We've signed a pool-care brand that wants a cordless robot pool cleaner under its own label, about 30,000 a year. It's for homeowners who are fed up with hoses and with cleaners that only do the floor. It has to find its own way round, scrub and vacuum the floor, climb the walls and clean up to the waterline, on tile, concrete or liner. Pools go down to 3 m, and the electronics must be IP68 at that depth. One charge should last 2.5 hours and cover 150 m² of floor and wall. Floors that break into a 1-in-3 slope and drain covers standing 8 mm proud mustn't stop it.

One person lifts it out while it's still full of water, so allow 150 N on whatever they hold. Keep it under 8 kg dry and within 500 x 410 x 280 mm. It should hold 1.5 litres of debris, up to 1 kg wet, keep sand from 0.2 mm upwards, and show when it needs emptying. Emptying takes no tools. Where the water comes out, no gap over 6 mm may lead to anything spinning. Think chlorine, salt, full sun and children. Start and settings come from a phone at the poolside, plus a button on the machine.

It's a mid-priced product: the brand will fight over every part, but returns for leaks would hurt more. Things that wear should be replaceable with a screwdriver. We're a normal appliance contract maker: machining, sheet metal, plastics, rubber, castings, wire and tube work, electronics assembly and final test are all in house or with regular suppliers, and we buy in motors, batteries and connectors.

## Design

## What the pool asks

Three load cases shape the machine:

- **On a wall**, only the pump's jet presses it on, so it must weigh very little under water.
- **At 3 m**, the pressure is 1000 × 9.81 × 3 = 29 kPa. On a box lid of 192 × 174 mm that is about 980 N.
- **Coming out full of water**, the grip takes 150 N.

## Main choices

| Question | Chosen | Rejected, and why |
|---|---|---|
| Hull | Flooded, with one sealed box and a small sealed control panel | A sealed hull of about 240 × 420 × 130 mm displaces 13 kg. At the 8 kg limit it floats. |
| Running gear | Two tracks | Wheels 342 mm apart with 12 mm under the belly ground on a break of 2·atan(12/171) = 8°. A 1-in-3 slope is 18°. |
| Brush drive | Geared from the tracks | A separate motor adds a driver and more shaft seals. |
| Motors | All three in the box | Separate housings each need a seal, a gasket and a cable entry. |

The box displaces nearly 3 litres. Two foam floats high at the front and a 0.35 kg steel plate low down behind the battery trim the robot to an estimated 0.23 kg under water, two thirds of it on the idlers.

## Getting from floor to wall

The front wheel is 144 mm over the track and the rear one 78. The track is the foremost part, so it meets the wall first. The wall's push acts 72 mm up and its friction acts 414 mm ahead of the idler. With the weight 114 mm ahead of the idler, the nose lifts when 414μ² + 72μ = 114(1 + μ²), so μ is about 0.5. With the weight midway between the axles it would need 0.7. The running jet, 186 mm ahead of the idler, also raises it to 0.7, so the pump idles during the transition.

The track is a 42 mm wide EPDM loop moulded 8.8 mm short. At 0.9% stretch, a 42 × 4.5 mm section and a modulus near 5.5 MPa, each run pulls with 9 N, without a tensioner. A rail 0.6 mm above the lower run's lugs backs it on edges.

## One motor per side

Each gearmotor gives 0.55 N m at 94 rpm. A 12-tooth pinion on the wheel's 36-tooth ring makes that 31 rpm and, after losses, 1.4 N m. The ring also turns the front brush through a 17-tooth gear, at 36/15 = 2.4 times wheel speed. The rear brush turns with the idler at 37/19 = 1.9 times.

I allow 0.3 N m for a front brush half and 0.2 for a rear one: 0.3 × 2.4 + 0.2 × 1.9 = 1.1 N m at the wheel. The remaining 0.3 N m gives 0.3/0.067 = 4.5 N of pull per side. The robot needs about 2 N for drag and 2.3 N for its weight on a wall, shared by both sides.

At the 3.5 N m peak the pinion's teeth carry 3.5/0.027 = 130 N. Over 12.8 mm of face at module 1.5, with a form factor of 0.25, that is 27 MPa, under half of acetal's yield of about 60. At the running 1.4 N m it is 11 MPa, against roughly 25 in fatigue. An acetal bush at the end of a braced snout supports the shaft 14 mm from the middle of the mesh.

## Pump, jet and filter

A 35 W motor turns a 58 mm impeller directly at 3,200 rpm in a 60 mm duct. I estimate 245 l/min. That is 4.1 kg/s, leaving at 1.65 m/s from the impeller and about 2.0 m/s between the grille's slats, so 6.7 to 8.2 N of thrust. I use 7.5 N. Holding 2.3 N on a wall then needs a friction of 0.31. Climbing at full speed, against 2 N of drag as well, needs 4.3/7.5 = 0.57.

Water enters through a 136 × 26 mm floor slot at about 1.2 m/s, lifts a silicone flap and leaves the basket through roughly 240 cm² of 180 µm screen. The clear lid shows the filling. Two hand latches free it, and the basket lifts out by its cover.

Rings under the slats leave no gap over 5.5 mm above the blades. Inside the inner ring, the middle slats alone would leave a 9.5 mm slot to the hub's round end, which spins too. A short slat on that ring, 3.5 mm thick at its foot, leaves (9.5 − 3.5)/2 = 3 mm. It stands over the hub, so it costs little outlet.

## Keeping the box dry

A plain lip seal is normally good for only 30 to 50 kPa, so each shaft gets two, with grease between. The gasket is a 3 mm cord in a 2.3 mm groove, squeezed by 23% under 14 screws. The battery, main board and speaker stay inside. The speaker sounds through the unbroken floor, which saves an opening.

## Pieces, materials and processes

At 30,000 a year, moulds pay for nearly every shape.

| Pieces | Material | Process and what it asks |
|---|---|---|
| Chassis, shell, deck, liner, grille, latch brackets, side covers and inlays | ASA, for sun | Injection moulded; 2.6 mm basic wall on the body, draft, slides for side features |
| Filter lid, basket cover, lamp lenses | Clear PC | Injection moulded; polished tools for lid and cover |
| Control panel, its base, sonar window | Smoked PC | Injection moulded; panel and base welded together |
| Dry box and its lid | PC-ABS | Injection moulded; slides for the snouts |
| Basket | PP | Moulded over four die-cut screens |
| Wheels, idlers, roller gears | PBT-GF30 | Injection moulded, for stiffness in water |
| Pinions, intermediate gears, bushes, caps, latch levers | Acetal | Injection moulded |
| Impeller | PP-GF30 | Injection moulded; parting follows the blades |
| Roller cores, duct, battery clamp | ABS | Injection moulded |
| Brush fins | TPE | Injection moulded rings |
| Tracks | EPDM | Pressed and cured as a loop |
| Button, charge cap, flaps, inlet seal, box gasket | Silicone | Pressed and cured |
| Ballast | 316 | Stamped, passivated |
| Roller rods | 316 | Sawn and turned |

Bought in: gearmotors, pump motor, lip seals, a 5S3P pack (18.5 V, 7.8 Ah, 144 Wh), a sonar module, M12 connectors and a potted charging socket.

## Leads, assembly and service

No cable crosses a moving joint. Panel and sonar leads plug into sealed sockets in the box's lid. Their loops let the shell stand 160 mm above the chassis, and vanes on the pump tower keep the slack out of the intake.

The box is closed and leak-tested, then lowered into the chassis. Its shafts drop into open slots, and two dowels set the pinions to the wheels. The shell follows, then rollers, gears, wheels, tracks and covers.

For service, an inlay and three screws free a side cover, and the track pulls off. Each brush's two halves share a rod, so a brush change opens both sides: the rear one needs both idlers off, the front one both wheels and both roller gears. That is the price of gearing it behind the wheel.

The bushes are pushed in by hand. The wheel's is 24 mm across, 24 mm long and 1.85 mm thick. Squeezed by 0.01 mm, it presses on its seat with 2 × 1.85 × 2600 × 0.01/24² = 0.17 MPa, so at a friction of 0.2 it slides home under about 60 N. A press fit of 0.09 mm would take nine times that. Keys stop the bushes turning, and the parts next to their flanges keep them in. Mouldings spread by more than 0.01 mm, so the fit must be tried on the first ones. The motor shafts' bushes also need the shell off and the box lifted out.

## Check against the brief

| Target | Verdict |
|---|---|
| 500 × 410 × 280 mm | Met: 453 × 369 × 249 |
| Under 8 kg dry | 7.0 kg estimated; to be weighed |
| 2.5 hours | 128 of 144 Wh at a mean draw of 51 W. The pump's shaft takes 0.10 × 335 = 34 W, about 42 W from the pack at 80% efficiency. That leaves 9 W, while brushes at their full allowance take 7 W before losses and at least 12 W after those of gears and gearmotors. That makes 54 W, or 135 Wh, before driving and electronics. At risk; to be tested |
| 150 m² per charge | 13 m/min × 0.19 m × 150 min = 370 m² before overlap and turns; to be tested |
| IP68 at 3 m | To be tested, shaft seals above all; the box lid's stress and sag under 980 N are still to be worked out |
| 1-in-3 breaks, 8 mm covers | Between the tracks there is 12 mm under the hard floor and 9 mm under soft plug heads. Outside them the side covers clear 9 mm. With an edge only 4 mm up they would have to slide up over a drain cover, but the higher edge bares more of the track to sand; to be tested |
| Walls | To be tested on tile, concrete and liner: needs friction of 0.5 at the corner, 0.31 to hold on the wall and 0.57 to climb at full speed |
| Waterline | Missed at a friction of 0.5: the robot slips before its brush reaches the line. Grip to be tested |
| Finding its way | One sonar ahead and an inertial sensor; to be tested |
| Scrubbing | Front fins reach 0.6 mm below the tracks, rear ones only level with them; to be tested |
| Chlorine, salt, sun | To be tested, clear PC above all |
| 150 N lift | Straight up, each front deck screw takes 129 N, or 1.6 MPa on its 7.3 mm of full thread, where ASA shears at about 25. Bending of the handle to be tested |
| 1.5 litres, 1 kg | About 1.8 litres under the rim: met. Carrying 1 kg to be tested |
| Sand from 0.2 mm | Screen met: 0.18 mm; seal and flap to be tested |
| Gaps under 6 mm | Met: 5.5 above the blades, 3 above the hub |
| Children | Running tracks and brushes can be reached. The controller is to stop the motors out of the water; to be tested. The brand's manual must keep bathers out while it runs |
| Visible filling, emptying without tools | Met |
| Phone and button | Provided; the radio works only out of the water |
| Wear parts by screwdriver | Met for tracks, brushes and gears, though brushes are slow. Bushes need about 60 N by hand at the drawn fit; to be tested on the first mouldings. Missed for the shaft seals and the battery. Question to the brand: may a workshop change these, as the box then needs a new leak test? |
| Mid price | Not costed; the many moulds are the risk, so parts and tools must be priced before release |

**Weak spots:**

- **Trim.** A 1% error in mass is 70 g, a third of the underwater weight. The first robots must be weighed under water, and floats or ballast resized to suit.
- **Waterline.** At a friction of 0.5 the jet has 1.5 N to spare, so only 0.15 litres of solid may emerge before it slips. The brush touches the wall 44 mm behind the front, and the tracks and brush ahead of that line alone are about 0.2 litres. The jet must be stronger there or the tracks grip better: how much is to be worked out. More jet costs charge and needs a stronger pump motor, as this one already gives 34 of its 35 W.
- **Battery.** The margin is 12% at most, and charging stops short of full. If a charge lasts less than 2.5 hours in the test, the pack needs cells of more than 2.6 Ah.
- **Wear.** The gears run wet in sand, and the track's tension falls as the rubber relaxes. An endurance run must show how long both last; a loop moulded shorter would start tighter.

**Next steps:**

1. Settle jet and grip at the waterline, which the model that follows doesn't have yet; release waits for this.
2. Try the bushes' fit on the first mouldings and ask about the seals and the battery; release waits for the fit and the brand's answer.

design.py (build123d, millimetres) builds the pieces and their assembly, and ends with product, the parts list, where each made piece names the folder of its shop programs. Its other words: bodies: what moves as one, the first standing still; joins: how the copies of a body hold; joints: a tree, each at 0 in the pose drawn; after: joints that move first; holds_by: the pair that keeps a setting, or hand, or load; loose: taken away before the rest moves; couples: gears, screws, belts and cables; rolls: how it runs on the floor; cables: drawn only; order: each copy with the way it comes from, and how far; show: about six seconds of the product at work; along: threaded on before the wire is fixed; carries: the load of its use; yearly: how many are made in a year; spec: the ratings, loads, sizes and flows of such a product; turn: leaves its place by turning; drives: what moves each axis. Part 1 of 3:

FILE: design.py
"""Cordless tracked pool cleaner. The front faces -y; +x is the robot's left."""
import functools
import math

from build123d import *


# Mouldings and screws
WALL, DRAFT, FINE_DRAFT = 2.6, math.tan(math.radians(1)), math.tan(math.radians(0.6))
SHUT_OFF = math.tan(math.radians(3))  # the lean of edges along which the halves of a mould meet
SMALL_PILOT, SMALL_CLEAR, SMALL_BOSS, SMALL_HEAD = 2.3, 3.4, 6.2, 6.4  # for ST2.9 thread-forming screws
PILOT, CLEAR, BOSS, HEAD = 2.8, 4.2, 7.4, 8.4  # for ST3.5 thread-forming screws

# Tracks
WHEEL, IDLER = Vector(-148, 72), Vector(194, 39)  # y and z of the axes; z is also the radius over the track
SPAN = (IDLER - WHEEL).length
LEAN = math.degrees(math.atan2(IDLER.Y - WHEEL.Y, IDLER.X - WHEEL.X))
FALL = math.tan(math.radians(-2 * LEAN))  # slope of the upper run
TRACK_X, TRACK_W, RIB_H, BELT, RIBS, BAND_W = 125, 42, 2.5, 4.5, 68, 4  # the ribs leave a smooth band along the inner edge
LUGS, LUG_H, WHEEL_BARS, IDLER_BARS = 88, 5, 37, 19
# The track is drawn as moulded, STRETCH short of the wheels at each end; stretched on by 8.8 in all, each run pulls with 9 N
STRETCH = 2.2
TRACK_FRONT, TRACK_REAR = WHEEL + Vector(STRETCH, 0), IDLER - Vector(STRETCH, 0)
TRACK_SPAN = (TRACK_REAR - TRACK_FRONT).length
TRACK_LEAN = math.degrees(math.atan2(TRACK_REAR.Y - TRACK_FRONT.Y, TRACK_REAR.X - TRACK_FRONT.X))
RIDGE_H, GUIDE_W = 4, 4  # a ridge round wheel and idler runs between the lugs, which stand to its left and right in turn
RAIL_Y, RAIL_END, RAIL_Z, RAIL_T, RAIL_BRACES = (-100, 156), 160, 12.6, 2.4, (-80, -30, 20, 70, 136)  # it backs the lower run on steps
RIM_X, RIM_W, WEB_X = 128, 36, 140

# Gears
MODULE, BACKLASH, GEAR_X, GEAR_W = 1.5, 0.3, 125.2, 12
PINION_TEETH, RING_TEETH, BETWEEN_TEETH, ROLLER_TEETH, SHIFT = 12, 36, 17, 15, 0.3
MOTOR_ANGLE = 10
MOTOR = WHEEL + Vector(MODULE * (PINION_TEETH + RING_TEETH) / 2, 0).rotate(Axis.Z, MOTOR_ANGLE)
STUB_D, STUB_END, PIN_D, PIN_END, HUB_D, RUN, PRESS = 20, 150, 10, 133.5, 16, 0.3, 0.01  # the bushes are pushed in by hand
PINION_HUB_D, PINION_HUB_L, SLOT_R = 14, 6.9, 7.6

# Rollers
ROLLER, ROLLER_R, FINS, RINGS = Vector(-176, 38.4), 39, 16, 6  # the front fins sweep 0.6 under the tracks, so that they scrub
CORE_X, CORE_L, CORE_D, CORE_WEB, ROD_D, ROD_L = 4, 91.5, 44, 74, 6, 155
RING_W, FIN_SWEEP = 15.4, -7  # the fins trail
ROD_BUSH, ROD_CHAMFER = (10.2, 11), 0.6
BUSH_L, BUSH_D, HUB_X, HUB_FLOOR_X = 27.1, 20, 85, 93
_a, _b, _c = MODULE * (RING_TEETH + BETWEEN_TEETH) / 2, MODULE * ((BETWEEN_TEETH + ROLLER_TEETH) / 2 + SHIFT), (ROLLER - WHEEL).length
BETWEEN = WHEEL + ((ROLLER - WHEEL) * (_a / _c)).rotate(Axis.Z, math.degrees(math.acos((_a**2 + _c**2 - _b**2) / (2 * _a * _c))))

# Side covers, measured along and across the line of the wheel axes
COVER_X, COVER_H, COVER_TILT, COVER_BOSS_X = 168.5, 15, 0.9, 138
COVER_INSET = 9  # from the track's outline, and so the height of the lower edge, which passes over drain covers
INLAY_FRONT, INLAY_REAR, INLAY_T = (3, 44), (348, 11), 2  # centre and radius of each end
COVER_SCREWS = [(88, 22), (88, -22), (265, 0)]
INLAY_HOOKS, HOOK_L, HOOK_W, HOOK_T, BARB = [(10, 36), (160, 22), (295, 10)], 11, 8, 1.5, 0.75

# Chassis
BODY_HALF, BAY_HALF, FLOOR_Z, BODY_INSET, SKIRT_INSET = 122, 97, 12, 4, 14
FRONT_SEAM_Z, FRONT_BAY_Z, REAR_BAY_Z, BAY_R = 74, 96, 79, 42
INLET_Y, INLET_L, INLET_W, THROAT_Z = 102, 136, 26, 34
INLET = [(a * INLET_L / 2, INLET_Y + b * INLET_W / 2, 6) for a, b in ((1, -1), (1, 1), (-1, 1), (-1, -1))]
SEAL_PLUGS = [(x, INLET_Y + way * (INLET_W / 2 + 7.5)) for x in (-55, 0, 55) for way in (1, -1)]
DRAIN_X, DRAIN_Y, DRAIN_PLUGS, PLUG_D, FLAP_T = 101, 82, (-10, 0, 10), 4, 1.5
SHELL_SCREWS = [(108.5, -156, 122, 140), (95, 66, 114, 138), (91, 128, 110, 134)]  # x, y, the height of the joint and of the hole's end
# The dry box's front feet stand under the motors' shafts, where the walls stiffen the floor against the pinions' thrust
BOX_SCREWS, BOX_SEAT_Z = [(side * x, y) for side in (-1, 1) for x, y in ((92, -111), (62, 0))], 17.7
BOX_DOWELS, DOWEL_D = [(-87, -100), (87, -100)], 6  # they set the pinions to the wheels
# With the floats the ballast trims the flooded robot to weigh 0.23 kg under water, two thirds of it on the idlers, so that the nose lifts at a wall
BALLAST, BALLAST_T, BALLAST_Y, BALLAST_HOLE_D = (228, 64, 6), 3, 20, 4.5
BALLAST_HOLES = [(x, y - BALLAST_Y) for x, y in BOX_SCREWS if abs(y - BALLAST_Y) < BALLAST[1] / 2]

# Shell: half outlines from the nose to the tail, in planes that fall with the upper run; each row begins with its height at y = 0
HULL_ROWS = [
    (-10, [(0, -219), (60, -219), (110, -219), (132, -219), (140, -190), (140, -100), (140, 20), (140, 130), (142, 212), (138, 233), (95, 233), (50, 233), (0, 233)]),
    (15, [(0, -218), (60, -218), (110, -218), (132, -218), (140, -190), (140, -100), (140, 20), (140, 130), (142, 212), (138, 232), (95, 232), (50, 232), (0, 232)]),
    (38, [(0, -217), (60, -217), (110, -217), (132, -217), (140, -190), (140, -100), (140, 20), (140, 130), (142, 212), (138, 231), (95, 231), (50, 231), (0, 231)]),
    (62, [(0, -212), (60, -212), (108, -211), (132, -210), (140, -185), (140, -100), (140, 20), (140, 130), (142, 212), (138, 230), (95, 230), (50, 230), (0, 230)]),
    (85, [(0, -204), (58, -203), (100, -198), (130, -194), (138, -172), (138, -100), (138, 20), (138, 130), (140, 212), (136, 230), (95, 229), (50, 229), (0, 229)]),
    (103, [(0, -202), (50, -200), (88, -186), (120, -174), (131, -150), (131, -90), (130, 20), (130, 125), (134, 198), (128, 222), (92, 223), (50, 227), (0, 227)]),
    (116, [(0, -200), (45, -198), (80, -182), (103, -160), (114, -129), (118, -75), (117, 20), (115, 115), (112, 175), (104, 205), (81, 218), (45, 224), (0, 224)]),
    (133, [(0, -198), (42, -196), (72, -180), (90, -152), (101, -118), (108, -65), (110, 20), (107, 108), (100, 165), (90, 197), (70, 213), (40, 220), (0, 220)]),
    (152, [(0, -196), (40, -194), (68, -178), (84, -147), (95, -112), (102, -60), (106, 20), (103, 104), (96, 160), (85, 191), (65, 208), (37, 215), (0, 215)]),
    (172, [(0, -193), (38, -191), (65, -175), (80, -144), (91, -108), (98, -57), (102, 20), (100, 102), (93, 156), (81, 186), (60, 202), (34, 210), (0, 210)]),
    (195, [(0, -190), (36, -188), (62, -172), (76, -141), (87, -104), (94, -54), (98, 20), (96, 100), (89, 152), (76, 180), (55, 196), (31, 204), (0, 204)]),
]
# The seam under lid, deck and handle, from the side: y, z
SEAM = [(260, 131), (200, 133), (130, 137), (56, 142), (-20, 152), (-80, 164), (-110, 171), (-122, 174), (-125, 185), (-140, 196), (-165, 211), (-185, 221), (-230, 238)]
# The scoop and the nose that stands in it: x, and the profile there in y, z
NOSE_ROWS = [
    (0, [(-240, 112), (-205, 119), (-182, 121), (-172, 124), (-171, 140), (-170, 158), (-168, 169), (-150, 176), (-128, 184), (-95, 197)]),
    (28, [(-240, 112), (-205, 119), (-182, 121), (-172, 124), (-171, 140), (-170, 158), (-168, 169), (-150, 175), (-128, 183), (-95, 196)]),
    (50, [(-240, 112), (-205, 119), (-182, 121), (-172, 124), (-171, 140), (-170, 157), (-165, 166), (-147, 172), (-127, 178), (-95, 192)]),
    (62, [(-240, 112), (-205, 119), (-184, 122), (-168, 126), (-160, 140), (-156, 153), (-150, 163), (-139, 169), (-124, 177), (-95, 194)]),
    (74, [(-240, 114), (-208, 122), (-190, 127), (-172, 134), (-158, 143), (-147, 153), (-139, 162), (-131, 170), (-122, 179), (-95, 198)]),
    (86, [(-240, 136), (-214, 139), (-196, 143), (-178, 148), (-162, 153), (-148, 159), (-138, 164), (-129, 171), (-121, 181), (-95, 202)]),
    (100, [(-240, 175), (-220, 176), (-202, 177), (-186, 178), (-171, 180), (-158, 182), (-146, 184), (-136, 188), (-124, 195), (-95, 212)]),
    (145, [(-240, 200), (-220, 201), (-202, 202), (-186, 203), (-171, 204), (-158, 205), (-146, 206), (-136, 208), (-124, 212), (-95, 225)]),
]
WINDOW_AT, WINDOW_LEAN = (0, -168.3, 145), 6
WINDOW_L, WINDOW_H, WINDOW_T, WINDOW_SCREW_X, NOSE_T, SONAR_D = 92, 33, 2, 30, 1.7, 20
WELL = [(85, 57, 8), (85, 201, 56), (-85, 201, 56), (-85, 57, 8)]  # x, y and corner radius

# Handle, deck and lid: the roof's ridge (y, z), its crown, and stations round the rim from the handle to the tail
RIDGE, CROWN = [(-150, 178), (-125, 186), (-85, 193), (-40, 196), (10, 196), (54, 193), (110, 187), (165, 179), (215, 167)], 0.0021
TOP_ROWS = [  # foot on the seam (x, y), crest, back of the crest, valley
    ((0, -196), (0, -187, 250), (0, -168, 248), (0, -158, 174)),
    ((36, -196), (33, -187, 250), (28, -168, 248), (26, -157, 174)),
    ((66, -191), (62, -181, 248), (49, -165, 245), (45, -152, 172)),
    ((78, -162), (76, -158, 235), (60, -149, 231), (54, -137, 174)),
    ((93, -122), (88, -120, 215), (73, -116, 211), (63, -110, 178)),
    ((102, -72), (96, -70, 196), (84, -69, 194), (73, -67, 180)),
    ((105, -15), (99, -15, 185), (90, -15, 184), (78, -14, 182)),
    ((105, 45), (99, 45, 176), (90, 44, 178), (76, 40, 182)),
    ((102, 102), (94, 100, 171), (86, 97, 173), (72, 85, 179)),
    ((94, 156), (82, 147, 169), (75, 141, 171), (62, 122, 177)),
    ((82, 186), (67, 172, 168), (61, 165, 170), (51, 143, 177)),
    ((60, 202), (49, 186, 169), (45, 178, 171), (38, 154, 177)),
    ((34, 210), (28, 193, 171), (26, 185, 173), (21, 160, 178)),
    ((0, 210), (0, 194, 172), (0, 186, 174), (0, 161, 179)),
]
LID_FOOT, LID_LEAN, LID_GAP = (0, 56, 142), 8, 0.6
LID_FIELD, FIELD_H = [(54, 52, 3), (50, 140, 46), (-50, 140, 46), (-54, 52, 3)], 0.9  # the raised field behind the outlet
LID_STOPS, LID_STOP_GAP = [(55, 82), (42, 162)], 0.8  # ribs that hold the basket down
GRIP_ARC, GRIP_Z, GRIP_BASE, GRIP_TOP = [(-56, 162), (0, 178), (56, 162)], 203, 59, 41
DECK_SCREWS = [(83, -92, 180, 199), (89, 28, 157, 176)]  # x, y, the height of the joint and of the hole's end
HATCH = [(70, -114, 14), (74, 46, 14), (-74, 46, 14), (-70, -114, 14)]  # the shell's opening under the deck
LINER_SCREWS, LINER_T = [(20, -180, 230, 245), (66, -152, 214, 228)], 3.2
PUMP_Y, GRILLE_D, OUTLET_D, GRILLE_SCREW_X, GRILLE_Z, GRILLE_SEAT_Z, SLAT_PITCH = 8, 69, 60, 39, 187, 191.5, 13
GUARD_RADII, GUARD_T, GUARD_Z = (11, 17.6, 24.2), 1.6, 180.5

# Control panel
PANEL = [(47, -33, 9), (-47, -33, 9), (-39, -108, 33), (39, -108, 33)]
PANEL_SKIRT = [(27, -38, 6), (-27, -38, 6), (-39, -54, 6), (-35, -103, 28), (35, -103, 28), (39, -54, 6)]
PANEL_SCREW, PANEL_SEAT_Z, BUTTON_Y, BUTTON_D, SOCKET_Y, SOCKET_Z = (38, -42), 189.5, -77, 30, -49, 188
PANEL_BASE_Z, PANEL_BASE_T, PANEL_BOARD_Z, PANEL_POSTS, PANEL_GLAND_Y = 161, 2.2, 178, [(17, BUTTON_Y + 14.5), (17, BUTTON_Y - 14.5)], -88
BUTTON_SEAT_Z, BUTTON_SQUEEZE, BUTTON_PEG = 181.2, 0.45, (0, BUTTON_Y - 14)
LAMP_X, LAMP_Y, LAMP_Z, LENS, LENS_T, LENS_BOW = 29, -75, 191.1, (28, 8), 2, 2.4
SWITCH_H, SWITCH_GAP, PANEL_PLUGS = 2.5, 0.25, {"main": (-0.5, -68), "socket": (22, -72)}
SOCKET_WELL_D, SOCKET_FLANGE, SOCKET_GROOVE = 13.6, (11.6, 1.6), 0.75
TETHER, TETHER_D, CAP_LIFT = (14, -35.4), 2.2, 13  # the cap lifts on a captive stem and swings aside

# Latches: the left pivot, its turn to the wall, and screws along and above the pivot
LATCH_AT, LATCH_YAW, LEVER_W, LATCH_PIN_D, LATCH_PIN_L = (113.5, 118, 109), 8, 28, 3, 35
LATCH_SCREWS, LATCH_BOSS, LATCH_SEAT = [(-28, 8), (28, 8)], -6.7, 1.8
CUP_DRAFT = math.tan(math.radians(LATCH_YAW + 2))
BRACKET = [(34, -9, 5), (39, 37), (-39, 37), (-34, -9, 5)]
# Profiles outward from the pivot and above it: knee and hook spring 1 over the bead on the lid's ledge, under 15 N on the tab
LEVER = [(1.1, 0), (2.6, 15, 20), (1.2, 34.5, 4), (3.6, 37.5, 4), (4, 47), (1.8, 47), (1.4, 38.4, 2), (-0.6, 36.2, 1.5),
         (-13.7, 36.2), (-13.7, 32.4), (-11, 32), (-8.8, 34.4, 0.6), (-0.8, 34.4, 0.8), (0.5, 15, 18), (-1.1, 0)]
LEDGE = [(-20, 26), (-5.4, 26), (-5.5, 32.8), (-8.1, 33.7), (-8.8, 33.7), (-10.6, 31.6), (-20, 31.6)]

# Basket
BASKET_INSET, BASKET_Z, BASKET_TOP, BASKET_WALL, BASKET_STEP_Z, FLAP_Z = 2.5, 16, 138, 2, 87, 46
COVER_TOP, VENT_Y = 157, 165
BASKET_PLAY, BASKET_SKIRT_T, BASKET_SKIRT_H, THUMB_TAB = 0.25, 1.5, 5, (7, 22, 134)  # the cover's skirt; the tab's reach, length and y
CATCH_Y, CATCH_DROP, CATCH_W, CATCH_H, CATCH_LAND, CATCH_PLAY = 106, 13, 12, 1.8, 0.9, 0.2  # a ledge on each side, under the rim
CLASP_W, CLASP_L, CLASP_GAP, CLASP_EYE = 24, 17, 3, (8, 15, 1)  # the cover's clasps; the eye's height, width and corner radius
BASKET_GATE_W = 8  # on the rim at the tail
THROAT = [(15, 6.2), (22, 4.4), (27, 2.5), (FLAP_Z, 2.2)]  # the basket's throat: heights, and how far it stands outside the inlet
LIP, LIP_T, LIP_FOOT_T = [(15.4, 3.6), (21, 5.1)], 0.8, 1  # the outside of the seal's lip, likewise

# Dry box
BOX = [(96, -137, 7), (96, 37, 7), (-96, 37, 7), (-96, -137, 7)]  # inside, at the rim
BOX_WALL, BOX_Z, BOX_TOP, FLANGE_W, FLANGE_T, BOX_LID_T, BOX_RIB_H = 3.5, 29, 104, 16, 4, 4, 11
LID_SCREWS = [(x, y) for x in (-107.5, 107.5) for y in (-82, -28, 26)] + [(x, y) for x in (-90, -30, 30, 90) for y in (-148.5, 48.5)]
GASKET_OFFSET, GASKET_D, GROOVE_W, GROOVE_H, GROOVE_FLOOR, LID_LIP_H = 4.4, 3, 3.9, 2.3, 3.5, 7
MOTOR_X, MOTOR_D, MOTOR_L, MOTOR_PCD, SHAFT_D, SHAFT_FLAT, SHAFT_END, SEAL_D, SEAL_W = 95.2, 36, 75, 28, 8, 3, 133, 16, 5
MOTOR_LEAD = (20, 8)  # its grommet, from the axis and from the rear face
MOTOR_WALL, NOSE_D, SEAL_Z, SEALS = 4.3, 13, 2.5, 2  # each shaft has two seals, with grease between their lips
SNOUT_D, SNOUT_END, SHAFT_BUSH, SHAFT_RUN = 21.4, 116.4, (16.6, 8.2), 0.15  # the box reaches out to carry each pinion's shaft in a bush
PUMP_Z, PUMP_D, PUMP_L, PUMP_PCD, PUMP_SHAFT_END = 143, 42, 60, 32, 175
DUCT_Z, DUCT_FOOT_Z, DUCT_LEGS = 161, 122, [(x, PUMP_Y + y) for x in (-37, 37) for y in (-18, 18)]
VANE_ANGLES, VANE_R, VANE_GAP = (-118, -90, -62), 33, 1  # vanes on the pump's tower fence the slack leads out of the intake
IMPELLER_D, IMPELLER_Z, BLADES, BLADE_PITCH, BLADE_SWEEP = 58, 163, 3, 32, 100  # 245 l/min and 7.5 N of jet on 0.10 N m, the seals' drag included
BLADE_T = (0.9, 1.7, 2.1, 2.2, 2.2, 2.1, 1.8, 1.4, 0.9)  # from the leading to the trailing edge
BATTERY, BATTERY_Y, BATTERY_Z = (150, 68, 37), -55, 33.5  # fifteen cells, eight under seven
CLAMP_SCREWS, CLAMP_Z = [(x, BATTERY_Y + y) for x in (-85, 85) for y in (-22, 22)], 46
BOARD, BOARD_Z, BOARD_HOLES, BOARD_T = (140, 72), 83, [(x, y) for x in (-50, 50) for y in (-28, 28)], 1.6
PLUGS = {"battery": (61.5, 22), "panel": (32, 30), "pump": (8, 30), "speaker": (-14, 30), "sonar": (-32, 30),
         "left motor": (12, -30), "water": (-6, -30), "right motor": (-24, -30)}
LEAD_SOCKETS, LEAD_Z, LEAD_L = {"panel": (64, 22), "sonar": (-64, 22)}, 29.5, 38  # and how high and how far out their plugs' leads begin
RING_GROOVE, GLAND_WASHER_T = 1.15, 0.8  # what the sockets' O-rings and the gland's washer are squeezed to
WATER_PINS, SPEAKER_AT, SPEAKER_D, SPEAKER_H = [(-10, -125), (10, -125)], (0, 14), 25, 9
FLOAT_X, FLOAT_Y, FLOAT_SIZE, FLOAT_PEGS = 48, -102, (66, 80, 35), (-24, 24)


# Features that many pieces share

def cut(*tools):
    add(list(tools), mode=Mode.SUBTRACT)


def keep(tool):
    add(tool, mode=Mode.INTERSECT)


def both_sides(spots):
    return [(side * x, *rest) for x, *rest in spots for side in (1, -1)]


def block(x0, x1, y0, y1, z0, z1):
    return Solid.make_box(x1 - x0, y1 - y0, z1 - z0, Plane((x0, y0, z0)))


def spun(profile, x=0, y=0):
    """A profile of (radius, z) revolved about the upright through x, y."""
    return Pos(x, y) * Solid.revolve(Face(Wire.make_polygon([(r, 0, z) for r, z in profile])), 360, Axis.Z)


def post(x, y, d, z0, z1, draft=FINE_DRAFT):
    """A round boss or core pin: d across at its tip z1, and wider by the draft toward its root z0."""
    return spun([(0, z0), (d / 2 + abs(z1 - z0) * draft, z0), (d / 2, z1), (0, z1)], x, y)


def hole(x, y, d, z0, z1):
    return post(x, y, d, z0, z1, 0)


def pilot(x, y, d, mouth, floor):
    """The drafted hole for a thread-forming screw, with its lead-in: d across, 4 deep."""
    way, r = math.copysign(1, floor - mouth), d / 2 + 3.5 * FINE_DRAFT
    return spun([(0, mouth - way * 0.2), (r + 0.5, mouth - way * 0.2), (r, mouth + way * 0.5), (r - (abs(floor - mouth) - 0.5) * FINE_DRAFT, floor), (0, floor)], x, y)


def outline(corners, inset=0.0, z=0.0):
    """The wire round corners (x, y, radius), taken counter-clockwise and set in by `inset`."""
    runs = []
    for before, (x, y, *r), after in zip(corners[-1:] + corners, corners, corners[1:] + corners[:1]):
        p = Vector(x, y, z)
        a, b = (p - Vector(*before[:2], z)).normalized(), (Vector(*after[:2], z) - p).normalized()
        turn = math.atan2(a.cross(b).Z, a.dot(b))
        p += Vector(-a.Y - b.Y, a.X + b.X).normalized() * (inset / math.cos(turn / 2))
        radius = max(r[0] - math.copysign(1, turn) * inset, 0.3) if r and r[0] else 0
        leg = radius * abs(math.tan(turn / 2))
        runs.append((p - a * leg, p + (b - a).normalized() * (radius / math.cos(turn / 2) - radius), p + b * leg))
    edges = []
    for (start, middle, end), (onward, _, _) in zip(runs, runs[1:] + runs[:1]):
        if (end - start).length > 1e-6:
            edges.append(Edge.make_three_point_arc(start, middle, end))
        edges.append(Edge.make_line(end, onward))
    return Wire(edges)


def oblong(length, width, radius=0, x=0, y=0):
    return [(x + a * length / 2, y + b * width / 2, radius) for a, b in ((1, -1), (1, 1), (-1, 1), (-1, -1))]


def stack(corners, *levels):
    """The solid through an outline at levels (z, inset)."""
    return Solid.make_loft([outline(corners, inset, z) for z, inset in levels], ruled=True)


def drafted(corners, root, tip, inset=0.0, draft=DRAFT):
    """An outline raised from z = root to z = tip, narrowing by the draft."""
    return stack(corners, (root, inset), (tip, inset + abs(tip - root) * draft))


def rib(a, b, root, tip, thick=1.6):
    """An upright rib from a to b, `thick` at its tip."""
    a, b = Vector(a), Vector(b)
    place = Pos((a + b) / 2) * Rot(0, 0, math.degrees(math.atan2((b - a).Y, (b - a).X)))
    return place * drafted(oblong((b - a).length, thick), root, tip, -abs(tip - root) * FINE_DRAFT, FINE_DRAFT)


def brace(profile, thick):
    """A rib through a profile in x and z that stands on z = its lowest point, `thick` at its tip."""
    low, high = min(z for _, z in profile), max(z for _, z in profile)
    return along(profile, -thick, thick) & rib((-300, 0), (300, 0), low - 1, high + 1, thick)


def barbed_plug():
    """A rubber stud whose head is pulled through a wall."""
    r = PLUG_D / 2
    return spun([(0, 0), (r, 0), (r, WALL), (r + 0.6, WALL), (r + 0.6, WALL + 0.6), (1.2, WALL + 3), (0, WALL + 3)])


def across(profile, half=200.0):
    """A profile in y and z, drawn out to both sides of the centre plane."""
    face = Face(outline(profile)) if isinstance(profile, list) else Face(profile)
    return Solid.extrude(Plane.YZ.offset(-half) * face, (2 * half, 0, 0))


def along(profile, y0, y1):
    """A profile in x and z, drawn out from y0 to y1."""
    return Solid.extrude(Plane.XZ.offset(-y0) * Face(outline(profile)), (0, y1 - y0, 0))


def teardrop(a, front, b, rear):
    """The wire round two circles."""
    a, b = Vector(a), Vector(b)
    way, turn = (b - a).normalized(), math.degrees(math.acos((front - rear) / (b - a).length))
    up, down = way.rotate(Axis.Z, turn), way.rotate(Axis.Z, -turn)
    return Wire([Edge.make_three_point_arc(a + up * front, a - way * front, a + down * front), Edge.make_line(a + down * front, b + down * rear),
                 Edge.make_three_point_arc(b + down * rear, b + way * rear, b + up * rear), Edge.make_line(b + up * rear, a + up * front)])


def side_line(inset):
    """The track's outline from the side, set in."""
    return teardrop(WHEEL, WHEEL.Y - inset, IDLER, IDLER.Y - inset)


def loop_line(inset, z=0.0, span=SPAN):
    """The same about the wheel's axis, with the idler on +x."""
    return Pos(0, 0, z) * teardrop((0, 0), WHEEL.Y - inset, (span, 0), IDLER.Y - inset)


def on_side(side, at, angle=0.0, x=0.0):
    """The place of a piece whose z runs outward along a cross axis through `at` (y, z), turned by `angle`."""
    return Plane((side * x, at.X, at.Y), x_dir=(0, math.cos(math.radians(angle)), math.sin(math.radians(angle))), z_dir=(side, 0, 0)).location


def polar(radius, angle, z=0.0):
    return Vector(radius * math.cos(angle), radius * math.sin(angle), z)


def gear(teeth, shift, root, tip):
    """Involute teeth from z = root to z = tip, with draft; one tooth lies on +x."""
    pitch, pressure = MODULE * teeth / 2, math.radians(20)
    base, wires = pitch * math.cos(pressure), []
    for z, thin in ((root, 0), (tip, abs(tip - root) * FINE_DRAFT)):
        foot, crest = pitch + MODULE * (shift - 1.25) - thin, pitch + MODULE * (shift + 1) - thin
        start = max(base, foot + 0.3)

        def half(r):
            roll = math.acos(min(base / r, 1))
            return (MODULE * (math.pi / 2 + 2 * shift * math.tan(pressure)) - BACKLASH / 2) / (2 * pitch) + math.tan(pressure) - pressure - math.tan(roll) + roll - thin / base

        flank, edges = [(r, half(r)) for r in (start, (start + crest) / 2, crest)], []
        fillet_angle = half(start) + 0.2 / foot
        for k in range(teeth):
            a, step = 2 * math.pi * k / teeth, 2 * math.pi / teeth
            rising, falling = [polar(r, a - h, z) for r, h in flank], [polar(r, a + h, z) for r, h in flank[::-1]]
            edges += [Edge.make_line(polar(foot, a - fillet_angle, z), rising[0]), Edge.make_three_point_arc(*rising), Edge.make_line(rising[-1], falling[0]),
                      Edge.make_three_point_arc(*falling), Edge.make_line(falling[-1], polar(foot, a + fillet_angle, z)),
                      Edge.make_line(polar(foot, a + fillet_angle, z), polar(foot, a + step - fillet_angle, z))]
        wires.append(Wire(edges))
    return Solid.make_loft(wires, ruled=True)


# The skin

def faired(points, steps=2):
    """Points along the cubic B-spline of a control polygon, from its first point to its last."""
    p, out = [points[0] * 2 - points[1], *points, points[-1] * 2 - points[-2]], []
    for i in range(len(points) - 1):
        for k in range(steps + (i == len(points) - 2)):
            t = k / steps
            out.append((p[i] * (1 - t) ** 3 + p[i + 1] * (3 * t**3 - 6 * t * t + 4) + p[i + 2] * (-3 * t**3 + 3 * t * t + 3 * t + 1) + p[i + 3] * t**3) / 6)
    return out


def other_side(p):
    return Vector(-p.X, p.Y, p.Z)


def level(table, y):
    """The faired height at y, from rows of (y, z)."""
    line = faired([Vector(*row) for row in sorted(table)], 8)
    a, b = next(((a, b) for a, b in zip(line, line[1:]) if y <= b.X), line[-2:])
    return a.Y + (b.Y - a.Y) * (y - a.X) / (b.X - a.X)


def roof_z(x, y):
    return level(RIDGE, y) - CROWN * x * x


def faired_rings(net, steps):
    """Half rings on the faired surface of a net of half rings, which begin and end on the centre plane."""
    rings = [faired([other_side(r[1]), *r, other_side(r[-2])])[2:-2] for r in net]
    return list(zip(*(faired(list(line), steps) for line in zip(*rings))))


def skin(rings, inset):
    """The loft through half rings and their mirror images, set in square to the surface; the end rings stay flat."""
    wires = []
    for i, ring in enumerate(rings):
        row = [other_side(ring[1]), *ring, other_side(ring[-2])]
        below, above = rings[max(i - 1, 0)], rings[min(i + 1, len(rings) - 1)]
        flat, points = (ring[-1] - ring[0]).cross(Vector(1, 0, 0)).normalized(), []
        for j, p in enumerate(ring):
            out = (row[j + 2] - row[j]).normalized().cross((above[j] - below[j]).normalized()).normalized()
            if i in (0, len(rings) - 1):
                out = Vector(0, 0, 1) if i and out.Z > 0.9 else out - flat * out.dot(flat)
            points.append(p - out * inset)
        half = Edge.make_spline(points, [Vector(points[1].X, 0, 0), Vector(-points[-2].X, 0, 0)], parameters=list(range(len(points))), scale=False)
        wires.append(Wire([half, half.mirror(Plane.YZ)]))
    return Solid.make_loft(wires)


@functools.cache
def hull(inset=0.0):
    """The body between the tracks, before its sides are flattened."""
    return skin(faired_rings([[Vector(x, y, z - FALL * y) for x, y in row] for z, row in HULL_ROWS], 2), inset)


@functools.cache
def top_rings():
    lines, eye_z = [], roof_z(0, PUMP_Y)
    for (x, y), crest, back, valley in TOP_ROWS:
        foot, crest, back, valley = Vector(x, y, level(SEAM, y)), Vector(crest), Vector(back), Vector(valley)
        wall = (crest - foot).normalized()
        sole = foot - wall * ((foot.Z + FALL * y - 125) / (wall.Z + FALL * wall.Y))
        dome = [Vector(valley.X * k, PUMP_Y + (valley.Y - PUMP_Y) * k) for k in (0.8, 0.55, 0.33)]
        eye = (dome[-1] - Vector(0, PUMP_Y)).normalized() * 14 + Vector(0, PUMP_Y, eye_z)
        lines.append([sole, foot, crest - wall * 9, crest, back, back + (valley - back) * 0.3, back + (valley - back) * 0.7 - Vector(0, 0, (back.Z - valley.Z) * 0.2), valley,
                      *(Vector(p.X, p.Y, roof_z(p.X, p.Y)) for p in dome), eye])
    return faired_rings(list(zip(*lines)), 3)


@functools.cache
def top(inset=0.0):
    """Handle, deck and lid as one body: a dome with a rim that rises toward the front."""
    return skin(top_rings(), inset)


@functools.cache
def scoop(inset=0.0):
    """The room in front of the nose."""
    net = [[Vector(x, y, z) for y, z in row] for x, row in NOSE_ROWS]
    net = [[other_side(p) for p in row] for row in net[:0:-1]] + net
    grid, wires = list(zip(*(faired(list(line)) for line in zip(*(faired(row) for row in net))))), []
    for i, row in enumerate(grid):
        points = []
        for j, p in enumerate(row):
            sideways = grid[i + 1][j] - grid[i - 1][j] if 0 < i < len(grid) - 1 else Vector(1, 0, 0)
            points.append(p - sideways.cross(row[min(j + 1, len(row) - 1)] - row[max(j - 1, 0)]).normalized() * inset)
        corners = [points[-1], Vector(row[0].X, -95, 280), Vector(row[0].X, -240, 280), points[0]]
        wires.append(Wire([Edge.make_spline(points, parameters=list(range(len(points)))), *(Edge.make_line(a, b) for a, b in zip(corners, corners[1:]))]))
    return Solid.make_loft(wires)


@functools.cache
def over_seam(lift=0.0):
    """All that lies above the seam."""
    line = faired([Vector(y, z) for y, z in SEAM], 3)
    line = [p + (line[min(i + 1, len(line) - 1)] - line[max(i - 1, 0)]).cross(Vector(0, 0, 1)).normalized() * lift for i, p in enumerate(line)]
    corners = [line[-1], Vector(-330, line[-1].Y), Vector(-330, 400), Vector(330, 400), Vector(330, line[0].Y), line[0]]
    return across(Wire([Edge.make_spline(line), *(Edge.make_line(a, b) for a, b in zip(corners, corners[1:]))]))


def behind_deck(shift=0.0):
    """All that lies behind the leaning face where deck and lid meet."""
    return Pos(LID_FOOT) * Rot(LID_LEAN, 0, 0) * block(-200, 200, shift, 400, -200, 200)


# Shell, deck, handle and lid

WINDOW_PLACE = Pos(WINDOW_AT) * Rot(90 - WINDOW_LEAN, 0, 0)  # z looks out of the nose
OUTWARD, OVER = Rot(0, 90, 0), Rot(180, 0, 0)  # turn a piece's z onto x, and upside down


def latch_place(side):
    """x looks out from the shell's side, y is up and z runs along the pivot."""
    out = Vector(side * math.cos(math.radians(LATCH_YAW)), math.sin(math.radians(LATCH_YAW)))
    return Plane((side * LATCH_AT[0], *LATCH_AT[1:]), x_dir=out, z_dir=out.cross(Vector(0, 0, 1))).location


def stadium(length, width):
    return oblong(length, width, width / 2 - 0.3)


def between_sides(half):
    return along([(half + 100 * FINE_DRAFT, FRONT_SEAM_Z - 100), (half - 150 * FINE_DRAFT, FRONT_SEAM_Z + 150),
                  (-half + 150 * FINE_DRAFT, FRONT_SEAM_Z + 150), (-half - 100 * FINE_DRAFT, FRONT_SEAM_Z - 100)], -300, 300)


def under_seam():
    """All that lies under the joint of shell and chassis."""
    return across([(-330, -90), (330, -90), (330, IDLER.Y), (IDLER.X, IDLER.Y), (WHEEL.X, FRONT_SEAM_Z), (-330, FRONT_SEAM_Z)])


def shaft_slot(inset=0.0):
    """The slots in the chassis' sides that the motor shafts drop into."""
    r = SLOT_R - inset
    foot, head = r - r * SHUT_OFF, r + (140 - MOTOR.Y) * SHUT_OFF
    return across([(MOTOR.X - foot, MOTOR.Y - r, r - 0.2), (MOTOR.X + foot, MOTOR.Y - r, r - 0.2), (MOTOR.X + head, 140), (MOTOR.X - head, 140)], 210)


def under_shell():
    """What the shell's lower rim leaves free: the chassis, its side walls and both roller openings."""
    tongues = shaft_slot(0.4) & block(-220, 220, -200, 0, MOTOR.Y + SLOT_R, 150)  # they close the slots over the pinions' hubs
    sides = [Pos(side * 160, 0, 0) * across(side_line(SKIRT_INSET), 45) - tongues for side in (1, -1)]
    bays = [along([(BAY_HALF + z * SHUT_OFF, 0), (BAY_HALF, z, 7), (-BAY_HALF, z, 7), (-BAY_HALF - z * SHUT_OFF, 0)], y0, y1)
            for z, y0, y1 in ((FRONT_BAY_Z, -330, -195), (REAR_BAY_Z, 170, 330))]
    return [under_seam(), *sides, *bays]


def shell_room(inset):
    return (hull(inset) & between_sides(BODY_HALF - inset)) - scoop(inset) - over_seam(-inset)


def cup_bore(x, y, joint, mouth, d=HEAD):
    """The counterbore from below under a screwed joint."""
    return post(x, y, d, mouth, joint - 2.4)


def window_pocket():
    """The window's pocket and the holes behind it, all drawn straight ahead."""
    ahead = Pos(WINDOW_AT) * Rot(90, 0, 0)
    pocket = ahead * stack(stadium(WINDOW_L + 0.6, WINDOW_H + 0.5), (-3, 0), (97, -2)) & WINDOW_PLACE * block(-80, 80, -80, 80, 0, 120)
    return [pocket, *(ahead * post(x, 0, d, 2, -4, DRAFT) for x, d in ((0, SONAR_D + 1), (-WINDOW_SCREW_X, SMALL_BOSS + 0.8), (WINDOW_SCREW_X, SMALL_BOSS + 0.8)))]


def latch_bosses(side):
    """The ends of the shell's bosses for a bracket; z looks straight across the robot."""
    return [Plane((latch_place(side) * Pos(LATCH_BOSS, v, u)).position, x_dir=(0, 1, 0), z_dir=(side, 0, 0)).location for u, v in LATCH_SCREWS]


def latch_pilots(side):
    return [place * pilot(0, 0, SMALL_PILOT, 0, -11) for place in latch_bosses(side)]


SHELL_GATE = on_side(1, WHEEL + Vector(150, WHEEL.Y - SKIRT_INSET).rotate(Axis.Z, 2 * LEAN), 2 * LEAN, BODY_HALF + 0.4)


def make_shell():
    with BuildPart() as room:
        add(shell_room(WALL))
        # Flat seat for the sonar, and the bosses that the chassis is screwed to
        cut(WINDOW_PLACE * Rot(0, 90, 0) * Solid.extrude(Face(outline([(-3, -22, 0), (NOSE_T, -16, 0), (NOSE_T, 24, 0), (-3, 24, 0)], 0, -47)), (0, 0, 94)))
        cut(*(post(x, y, BOSS, end + 20, joint) for x, y, joint, end in both_sides(SHELL_SCREWS)))
    with BuildPart() as shell:
        add(hull())
        keep(between_sides(BODY_HALF))
        cut(scoop())
        cut(over_seam())
        add([place * post(0, 0, SMALL_BOSS, -9, 0) for side in (1, -1) for place in latch_bosses(side)])
        add(SHELL_GATE * stack(oblong(12, 6), (-2, 0), (0, 0.1)))  # the gate's pad behind the track
        cut(room.part)
        cut(*under_shell())
        cut(*window_pocket(), *latch_pilots(1), *latch_pilots(-1))
        # The filter well with its notched rim, and the hatch under the deck
        cut(drafted(WELL, 150, 126), drafted(HATCH, 178, 136))
        cut(*(Pos(x, y) * Rot(0, 0, turn) * drafted(oblong(15, 5, 1.5), 150, 129.5) for side in (1, -1)
              for x, y, turn in ((side * 22, 201, 0), (side * 68.5, 184.5, -side * 45), (side * 85, 148, 90), (side * 85, 100, 90))))
        # Tabs that locate the lid
        for x, y, length, width in ((99.5, 80, 5, 14), (-99.5, 80, 5, 14), (0, 206.5, 16, 6)):
            add(drafted(oblong(length, width, 1, x, y), level(SEAM, y) - 1.5, level(SEAM, y) + 3.5) & top(WALL + 0.3))
        # Cups that carry the deck
        for x, y, joint, _ in both_sides(DECK_SCREWS):
            add(post(x, y, HEAD + 4.2, joint - 24, joint) & over_seam(-WALL / 2))
        cut(*(tool for x, y, joint, _ in both_sides(DECK_SCREWS) for tool in (cup_bore(x, y, joint, joint - 22), hole(x, y, CLEAR, joint - 4, joint + 1))))
        cut(*(pilot(x, y, PILOT, joint, end) for x, y, joint, end in both_sides(SHELL_SCREWS)))
    return shell.part


GRILLE_SCREWS, PANEL_SCREWS = both_sides([(GRILLE_SCREW_X, PUMP_Y, GRILLE_SEAT_Z)]), both_sides([(*PANEL_SCREW, PANEL_SEAT_Z)])
EAR_D, EAR_T, PANEL_T = 9.4, 2, 2.3


def make_deck():
    with BuildPart() as room:
        add(top(WALL))
        cut(behind_deck(-WALL - LID_GAP / 2))
        # Ledge under the control panel, collar round the outlet, and screw bosses
        cut(drafted(PANEL, 205, 175, -3.2) - top(PANEL_T + 2.1))
        cut(post(0, PUMP_Y, OUTLET_D + 10, 200, GRILLE_Z))
        for x, y, seat in GRILLE_SCREWS + PANEL_SCREWS:
            cut(post(x, y, EAR_D + 4, 200, seat - EAR_T - 2), post(x, y, SMALL_BOSS, seat - EAR_T - 1, seat - 11))
        cut(*(post(x, y, BOSS, end + 12, joint) for x, y, joint, end in both_sides(DECK_SCREWS)))
        cut(*(post(x, y, SMALL_BOSS, end + 8, joint) for x, y, joint, end in both_sides(LINER_SCREWS)))
    with BuildPart() as deck:
        add(top())
        cut(behind_deck(-LID_GAP / 2))
        keep(over_seam(0.15))
        cut(room.part)
        cut(drafted(PANEL, 205, 175, -0.7) - top(PANEL_T), drafted(PANEL_SKIRT, 175, 205, -2.1))
        cut(post(*TETHER, TETHER_D + 3, 180, 200))
        cut(post(0, PUMP_Y, OUTLET_D + 5.7, GRILLE_Z - 5, 200, DRAFT))
        for x, y, seat in GRILLE_SCREWS + PANEL_SCREWS:
            cut(post(x, y, EAR_D + 0.5, 200, seat - EAR_T), pilot(x, y, SMALL_PILOT, seat - EAR_T, seat - 12))
        cut(*(pilot(x, y, PILOT, joint, end) for x, y, joint, end in both_sides(DECK_SCREWS)))
        cut(*(pilot(x, y, SMALL_PILOT, joint, end) for x, y, joint, end in both_sides(LINER_SCREWS)))
    return deck.part


def make_handle_liner():
    with BuildPart() as liner:
        add(top(0.5) & block(-110, 110, -210, -118, 170, 240))
        cut(drafted(oblong(114, 60, 14, 0, -116), 165, 215, draft=0.1))
        keep(over_seam(-LINER_T))
        cut(over_seam())
        keep(scoop(-0.3))
        for x, y, joint, _ in both_sides(LINER_SCREWS):
            add(post(x, y, SMALL_HEAD + 3.8, joint - 20, joint) & over_seam(-LINER_T / 2))
            cut(cup_bore(x, y, joint, joint - 22, SMALL_HEAD), hole(x, y, SMALL_CLEAR, joint - 4, joint + 1))
    return liner.part


def grip_line(z, thick):
    """The plan of the lid's grip: an arc of that thickness."""
    arc = Edge.make_three_point_arc(*GRIP_ARC)
    centre, radius, reach = arc.arc_center + Vector(0, 0, z), arc.radius, math.asin((GRIP_BASE + 4) / arc.radius)
    outer, inner = ([centre + polar(r, math.pi / 2 + k * reach) for k in (-1, 0, 1)] for r in (radius + thick / 2, radius - thick / 2))
    return Wire([Edge.make_three_point_arc(*outer), Edge.make_line(outer[2], inner[2]), Edge.make_three_point_arc(*inner[::-1]), Edge.make_line(inner[0], outer[0])])


def make_filter_lid():
    with BuildPart() as grip:
        add(Solid.make_loft([grip_line(165, 3.8), grip_line(GRIP_Z + 1, 2.8)], ruled=True))
        keep(along([(GRIP_BASE, 164), (GRIP_TOP, GRIP_Z - 2, 9), (0, GRIP_Z + 1, 300), (-GRIP_TOP, GRIP_Z - 2, 9), (-GRIP_BASE, 164)], 140, 200))
    with BuildPart() as lid:
        add(top())
        add(drafted(LID_FIELD, 176, 198, -3, 0.25) & top(-FIELD_H))
        keep(behind_deck(LID_GAP / 2))
        add(grip.part)
        add([latch_place(side) * (stack(LEDGE, (-LEVER_W, 0), (LEVER_W, 0)) & Rot(-90, 0, 0) * drafted(oblong(60, LEVER_W + 6), 25, 35, draft=0.05)) for side in (1, -1)])
        keep(over_seam(0.15))
        cut(top(WALL - 0.1))
        add([rib((x, y - 5), (x, y + 5), 195, COVER_TOP + LID_STOP_GAP, 1.3) & top(WALL / 2) for x, y in both_sides(LID_STOPS)])
    return lid.part


def make_grille():
    pips = [(x, PUMP_Y + 25) for x in (-27, 27)]
    with BuildPart() as flange:
        add(post(0, PUMP_Y, GRILLE_D, 186, 200))
        for x, y, _ in GRILLE_SCREWS:
            add(drafted(stadium(17, 11.5), 186, 200).moved(Pos(x - math.copysign(2.7, x), y)))
        add([post(x, y, 5, 186, 200) for x, y in pips])
        cut(top(-0.1))
    with BuildPart() as grille:
        add(post(0, PUMP_Y, OUTLET_D + 5, 200, GRILLE_Z, DRAFT))
        add([post(x, y, EAR_D, 200, seat - EAR_T) for x, y, seat in GRILLE_SCREWS])
        add(flange.part)
        cut(post(0, PUMP_Y, OUTLET_D - 0.4, 201, GRILLE_Z - 1, DRAFT))
        for k in (-1.5, -0.5, 0.5, 1.5):
            y = PUMP_Y + k * SLAT_PITCH
            add(rib((-40, y), (40, y), GRILLE_Z, 200, 3.2) & hole(0, PUMP_Y, OUTLET_D + 2, 180, 205))
        keep(top(-1.7))
        for r in GUARD_RADII:
            add(spun([(r - GUARD_T / 2, GRILLE_Z), (r - GUARD_T / 2 + 0.25, GUARD_Z), (r + GUARD_T / 2 - 0.25, GUARD_Z), (r + GUARD_T / 2, GRILLE_Z)], 0, PUMP_Y))
        # A short slat on the inner ring guards the hub
        reach = GUARD_RADII[0] + 0.4
        add(rib((-reach, PUMP_Y), (reach, PUMP_Y), GRILLE_Z, 200, 3.2) & top(-1.7))
        for x, y, seat in GRILLE_SCREWS:
            cut(post(x, y, SMALL_HEAD, 200, seat), hole(x, y, SMALL_CLEAR, seat - 4, seat + 1))
    return grille.part


def make_sonar_window():
    with BuildPart() as window:
        add(drafted(stadium(WINDOW_L, WINDOW_H), 0, WINDOW_T, draft=0.08))
        cut(stack(stadium(WINDOW_L - 18, WINDOW_H - 10), (WINDOW_T - 0.4, 0.2), (WINDOW_T + 0.1, 0)))
        for x in (-WINDOW_SCREW_X, WINDOW_SCREW_X):
            add(post(x, 0, SMALL_BOSS, 0.5, -9))
            cut(pilot(x, 0, SMALL_PILOT, -9, -0.2))
        Hole(SONAR_D / 2)
    return window.part


def make_latch_lever():
    half = LEVER_W / 2
    with BuildPart() as lever:
        add(stack(LEVER, (-half, half * FINE_DRAFT), (0, 0), (half, half * FINE_DRAFT)))
        add(spun([(0, -half), (3.7, -half), (3.85, 0), (3.7, half), (0, half)]))
        keep(across([(-8, -half - 0.2), (46, -half - 0.2, 5), (46.3, 0), (46, half + 0.2, 5), (-8, half + 0.2)], 20))
        cut(spun([(0, -half), (2, -half), (1.76, 0.5 - half), (1.6, 0), (1.76, half - 0.5), (2, half), (0, half)]))
    return lever.part


def bracket_pin_hole():
    return hole(0, 0, LATCH_PIN_D, -LEVER_W / 2 - 6, LEVER_W / 2 + 6)


@functools.cache
def make_left_latch_bracket():
    to_latch = latch_place(1).inverse()
    cups = [to_latch * place for place in latch_bosses(1)]
    with BuildPart() as bracket:
        add(OUTWARD * drafted(BRACKET, -30, 12))
        keep(to_latch * hull(-2.1))
        for way in (1, -1):
            lug = Pos(0, 0, way * (LEVER_W / 2 + 2.3)) * stack([(-14, -6.5), (4, -4, 3.5), (4, 3.5, 3.5), (-14, 20)], (-2, 0), (2, 0))
            add(lug & OUTWARD * drafted(oblong(4, 60, 0, -way * (LEVER_W / 2 + 2.3)), -15, 5, 0.01, FINE_DRAFT))
        add([cup * post(0, 0, SMALL_BOSS + 3.4, -9, LATCH_SEAT + 2, CUP_DRAFT) for cup in cups])
        cut(to_latch * hull(-0.15))
        cut(to_latch * over_seam(-0.8))
        for cup in cups:
            cut(cup * post(0, 0, SMALL_BOSS + 0.3, -10, 0, CUP_DRAFT))  # the socket for the shell's boss
            cut(cup * post(0, 0, SMALL_HEAD - 0.3, 6, LATCH_SEAT, CUP_DRAFT), cup * post(0, 0, SMALL_CLEAR, -1, LATCH_SEAT + 0.1, CUP_DRAFT))
        cut(bracket_pin_hole())
    return bracket.part


def make_right_latch_bracket():
    with BuildPart() as bracket:
        add(make_left_latch_bracket())
        mirror(about=Plane.XY, mode=Mode.REPLACE)
    return bracket.part


# Control panel

def lamp_place(side):
    """The middle of a lamp window, flush with the panel's crown; x runs along it, and y toward the button."""
    return Pos(side * LAMP_X, LAMP_Y, LAMP_Z) * Rot(6, side * 7, side * 76)


def lens_plan():
    """A slot that bows round the button."""
    x, y, bow = LENS[0] / 2, LENS[1] / 2, LENS_BOW / 2
    return [(x, bow - y, y - 0.4), (x, bow + y, y - 0.4), (0, y - bow, 50), (-x, bow + y, y - 0.4), (-x, bow - y, y - 0.4), (0, -y - bow, 50)]


def lamp_seats():
    return [lamp_place(side) * drafted(lens_plan(), 1, -LENS_T - 0.6, -0.3, 0.25) for side in (1, -1)]


def make_lamp_lens():
    with BuildPart() as lens:
        add(drafted(lens_plan(), 0, -LENS_T, draft=0.25))
    return lens.part


def make_control_panel():
    with BuildPart() as room:
        add(drafted(PANEL_SKIRT, PANEL_BASE_Z - 1, 200, 2.1, FINE_DRAFT))
        keep(top(PANEL_T - 0.1))
        cut(post(0, BUTTON_Y, BUTTON_D + 4.4, 200, BUTTON_SEAT_Z, DRAFT), post(0, SOCKET_Y, 19, 200, SOCKET_Z - 2))
        cut(*(post(x, y, SMALL_BOSS, 200, PANEL_BOARD_Z + BOARD_T, DRAFT) for x, y in both_sides(PANEL_POSTS)))
    with BuildPart() as panel:
        add(drafted(PANEL, 175, 205) - top(PANEL_T - 0.1))
        add(drafted(PANEL_SKIRT, 200, PANEL_BASE_Z, -0.4, FINE_DRAFT))
        add([post(x, y, EAR_D, 200, seat - EAR_T) for x, y, seat in PANEL_SCREWS])
        keep(top(-0.3))
        cut(room.part)
        cut(post(0, BUTTON_Y, BUTTON_D - 0.1, BUTTON_SEAT_Z - 1, 200, DRAFT), post(0, SOCKET_Y, SOCKET_WELL_D, 200, SOCKET_Z), hole(0, SOCKET_Y, 8.2, SOCKET_Z - 3, SOCKET_Z + 1))
        cut(*lamp_seats(), post(*TETHER, TETHER_D + 0.4, 200, 190))
        for x, y, seat in PANEL_SCREWS:
            cut(post(x, y, SMALL_HEAD, 200, seat), hole(x, y, SMALL_CLEAR, seat - 4, seat + 1))
        cut(*(pilot(x, y, SMALL_PILOT, PANEL_BOARD_Z + BOARD_T, 188.2) for x, y in both_sides(PANEL_POSTS)))
    return panel.part


def make_panel_base():
    with BuildPart() as base:
        add(drafted(PANEL_SKIRT, PANEL_BASE_Z, PANEL_BASE_Z - PANEL_BASE_T))
        add(drafted(PANEL_SKIRT, PANEL_BASE_Z, PANEL_BASE_Z + 2, 2.25))
        cut(drafted(PANEL_SKIRT, PANEL_BASE_Z + 2.1, PANEL_BASE_Z, 3.7))
        cut(hole(0, PANEL_GLAND_Y, 12.3, PANEL_BASE_Z - 3, PANEL_BASE_Z + 1))
    return base.part


def make_button():
    """A silicone key, sealed by its flange between panel and board. An inner ring bears the water's pressure, which leaves 1.5 N on the stem at 3 m; the switch needs 3.5."""
    board, flange, r = PANEL_BOARD_Z + BOARD_T, BUTTON_SEAT_Z + BUTTON_SQUEEZE, BUTTON_D / 2
    with BuildPart() as button:
        add(spun([(r - 2.2, board), (r + 2.2, board), (r + 2.2, flange), (r - 0.1, flange), (r - 0.3, 200), (0, 200), (0, board + SWITCH_H + SWITCH_GAP),
                  (2.2, board + SWITCH_H + SWITCH_GAP), (2.8, 189), (5.6, 189), (5.8, board), (7.6, board), (7.9, 189), (r - 2.5, 189)], 0, BUTTON_Y))
        add(post(*BUTTON_PEG, 2, board + 0.5, board - 1.4))  # clocks it on the board
        keep(top(-0.8))
        cut(spun([(4.5, 200), (4.5, 185), (5.5, 185), (5.5, 200)], 0, BUTTON_Y) - top(-0.3))
        cut(spun([(2.8, 189), (2.8, 188), (5.6, 188), (5.6, 189), (5.4, 200), (3, 200)], 0, BUTTON_Y) & top(0.8))  # leaves the web that the stem hangs on
    return button.part

def make_charge_cap():
    """A flap with a hollow plug, whose bead seals in the socket's well, and the stem that keeps it on the panel."""
    r, foot, stem = SOCKET_WELL_D / 2, SOCKET_Z + SOCKET_FLANGE[1] + 0.3, TETHER_D / 2
    head = roof_z(*TETHER) - PANEL_T - CAP_LIFT
    with BuildPart() as cap:
        add(drafted([(21, -33, 3), (-21, -33, 3), (-18, -59, 5), (18, -59, 5)], 188, 202, draft=0.1) - top(-0.35))
        add(spun([(0, foot), (r - 0.3, foot), (r + 0.45, foot + 1), (r + 0.45, foot + 2), (r, foot + 2.8), (r, 200), (0, 200)], 0, SOCKET_Y))
        add(spun([(0, head - 3), (0.7, head - 3), (stem + 0.8, head - 0.6), (stem + 0.8, head), (stem, head), (stem, 200), (0, 200)], *TETHER))
        keep(top(-2.6))
        cut(post(0, SOCKET_Y, 9.2, SOCKET_Z, 194.5))
    return cap.part


PANEL_BOARD = [(33, -57, 2), (-33, -57, 2), (-31, -98, 24), (31, -98, 24)]


def make_panel_board():
    with BuildPart() as board:
        extrude(Face(outline(PANEL_BOARD)), BOARD_T, dir=(0, 0, 1))
        with Locations(*both_sides(PANEL_POSTS)):
            Hole(1.6)
        with Locations(BUTTON_PEG):
            Hole(1.1)
    return board.part


# Chassis

def bays(grow=0.0):
    """The arches over both rollers, from the side; `grow` gives the outside of their walls."""
    r, half = BAY_R + grow, BAY_HALF + grow
    foot, head = half + (REAR_BAY_Z + 50) * SHUT_OFF, half - (130 - REAR_BAY_Z) * SHUT_OFF
    sides = along([(foot, -50), (head, 130), (-head, 130), (-foot, -50)], -330, 330)
    front = [(-330, -50), (ROLLER.X + r + 1.5, -50), (ROLLER.X + r, ROLLER.Y + r, r - 0.8),
             (-184 + grow / 3, ROLLER.Y + r), (-209 + grow / 3, FRONT_BAY_Z + grow), (-330, FRONT_BAY_Z + grow)]
    rear = [(330, -50), (330, IDLER.Y + r), (IDLER.X - r, IDLER.Y + r, r - 0.8), (IDLER.X - r - 1.5, -50)]
    return [across(front) & sides, across(rear) & sides]


def chassis_room():
    inset = BODY_INSET + WALL
    front, rear = WHEEL.X - WHEEL.Y + inset, IDLER.X + IDLER.Y - inset
    room = across(side_line(inset)) + across([(front + 0.1, WHEEL.Y - 3), (rear - 0.1, IDLER.Y - 2), (rear + 3, 200), (front - 3, 200)])
    floor, foot = FLOOR_Z + WALL, BODY_HALF - 3.6
    head = foot + 200 * FINE_DRAFT
    return room & along([(foot, floor), (head, floor + 200), (-head, floor + 200), (-foot, floor)], -300, 300)


def journal_r(d, x):
    """The radius at x of a drafted journal that is d across at the gears' inner face, and tapers away from it."""
    return d / 2 - (x - GEAR_X) * FINE_DRAFT


def hub_r(x):
    """The same for the hubs, which point inward."""
    return journal_r(HUB_D, 2 * GEAR_X - x)


def cover_spots():
    """The side cover's screws in y and z."""
    return [WHEEL + Vector(s, t).rotate(Axis.Z, LEAN) for s, t in COVER_SCREWS]


def bush_key(outside, play=0.0):
    """The key that keeps a bush from turning in its seat."""
    return drafted(oblong(2, 2.4, 0, outside / 2 - 0.2), -0.1, 3 + 2 * play, -play)


def bush_seat(outside, length):
    """The taper that a bush is pushed into, with its keyway; the bush's flange lies on z = 0."""
    r = (outside - PRESS) / 2
    taper = spun([(0, -0.1), (r + 0.5, -0.1), (r - 0.5 * FINE_DRAFT, 0.5), (r - (length + 0.1) * FINE_DRAFT, length + 0.1), (0, length + 0.1)])
    return taper + bush_key(outside, 0.15)


def bush_holes(side):
    return [on_side(side, at, 0, BODY_HALF + 1) * OVER * bush_seat(BUSH_D, BUSH_L) for at in (ROLLER, IDLER)]


def side_pilots(side):
    return [on_side(side, at) * pilot(0, 0, PILOT, end, BODY_HALF - 1.3) for at, end in ((WHEEL, STUB_END), (BETWEEN, PIN_END), *((p, COVER_BOSS_X) for p in cover_spots()))]


def chassis_bores():
    """What is cored from below: the inlet, the dowels, and the ways of the screws into shell and box."""
    return [drafted(INLET, FLOOR_Z - 1, THROAT_Z + 1),
            *(tool for x, y, joint, _ in both_sides(SHELL_SCREWS) for tool in (cup_bore(x, y, joint, FLOOR_Z - 1), hole(x, y, CLEAR, joint - 4, joint + 0.5))),
            *(post(x, y, 2.4, FLOOR_Z - 1, BOX_Z - 5) for x, y in BOX_DOWELS),
            *(tool for x, y in BOX_SCREWS for tool in (cup_bore(x, y, BOX_SEAT_Z, FLOOR_Z - 1), hole(x, y, CLEAR, BOX_SEAT_Z - 4, BOX_SEAT_Z + 0.5)))]


def track_rail(side):
    """A ledge over the lugs of the lower run, with raised ends and braces."""
    (y0, y1), root, z0, z1 = RAIL_Y, BODY_HALF - 1, RAIL_Z, RAIL_Z + RAIL_T
    profile = [(y0, z0 + 4), (y0 + 12, z0, 20), (y1 - 12, z0, 20), (y1, z0 + 4), (y1, z1 + 4), (y1 - 12, z1, 20), (y0 + 12, z1, 20), (y0, z1 + 4)]
    upright = Plane.YZ.location  # x runs along the rail, y is up and z looks to the robot's +x on both sides
    with BuildPart() as rail:
        add(upright * drafted(profile, side * root, side * RAIL_END, draft=FINE_DRAFT))
        for y in RAIL_BRACES:
            web = upright * rib((y, z0), (y, z1 + 20), side * root, side * RAIL_END, 1.2)
            add(web & along([(side * root, z1 - 1), (side * (RAIL_END - 2), z1 - 1), (side * root, z1 + 14)][::side], y - 2, y + 2))
    return rail.part
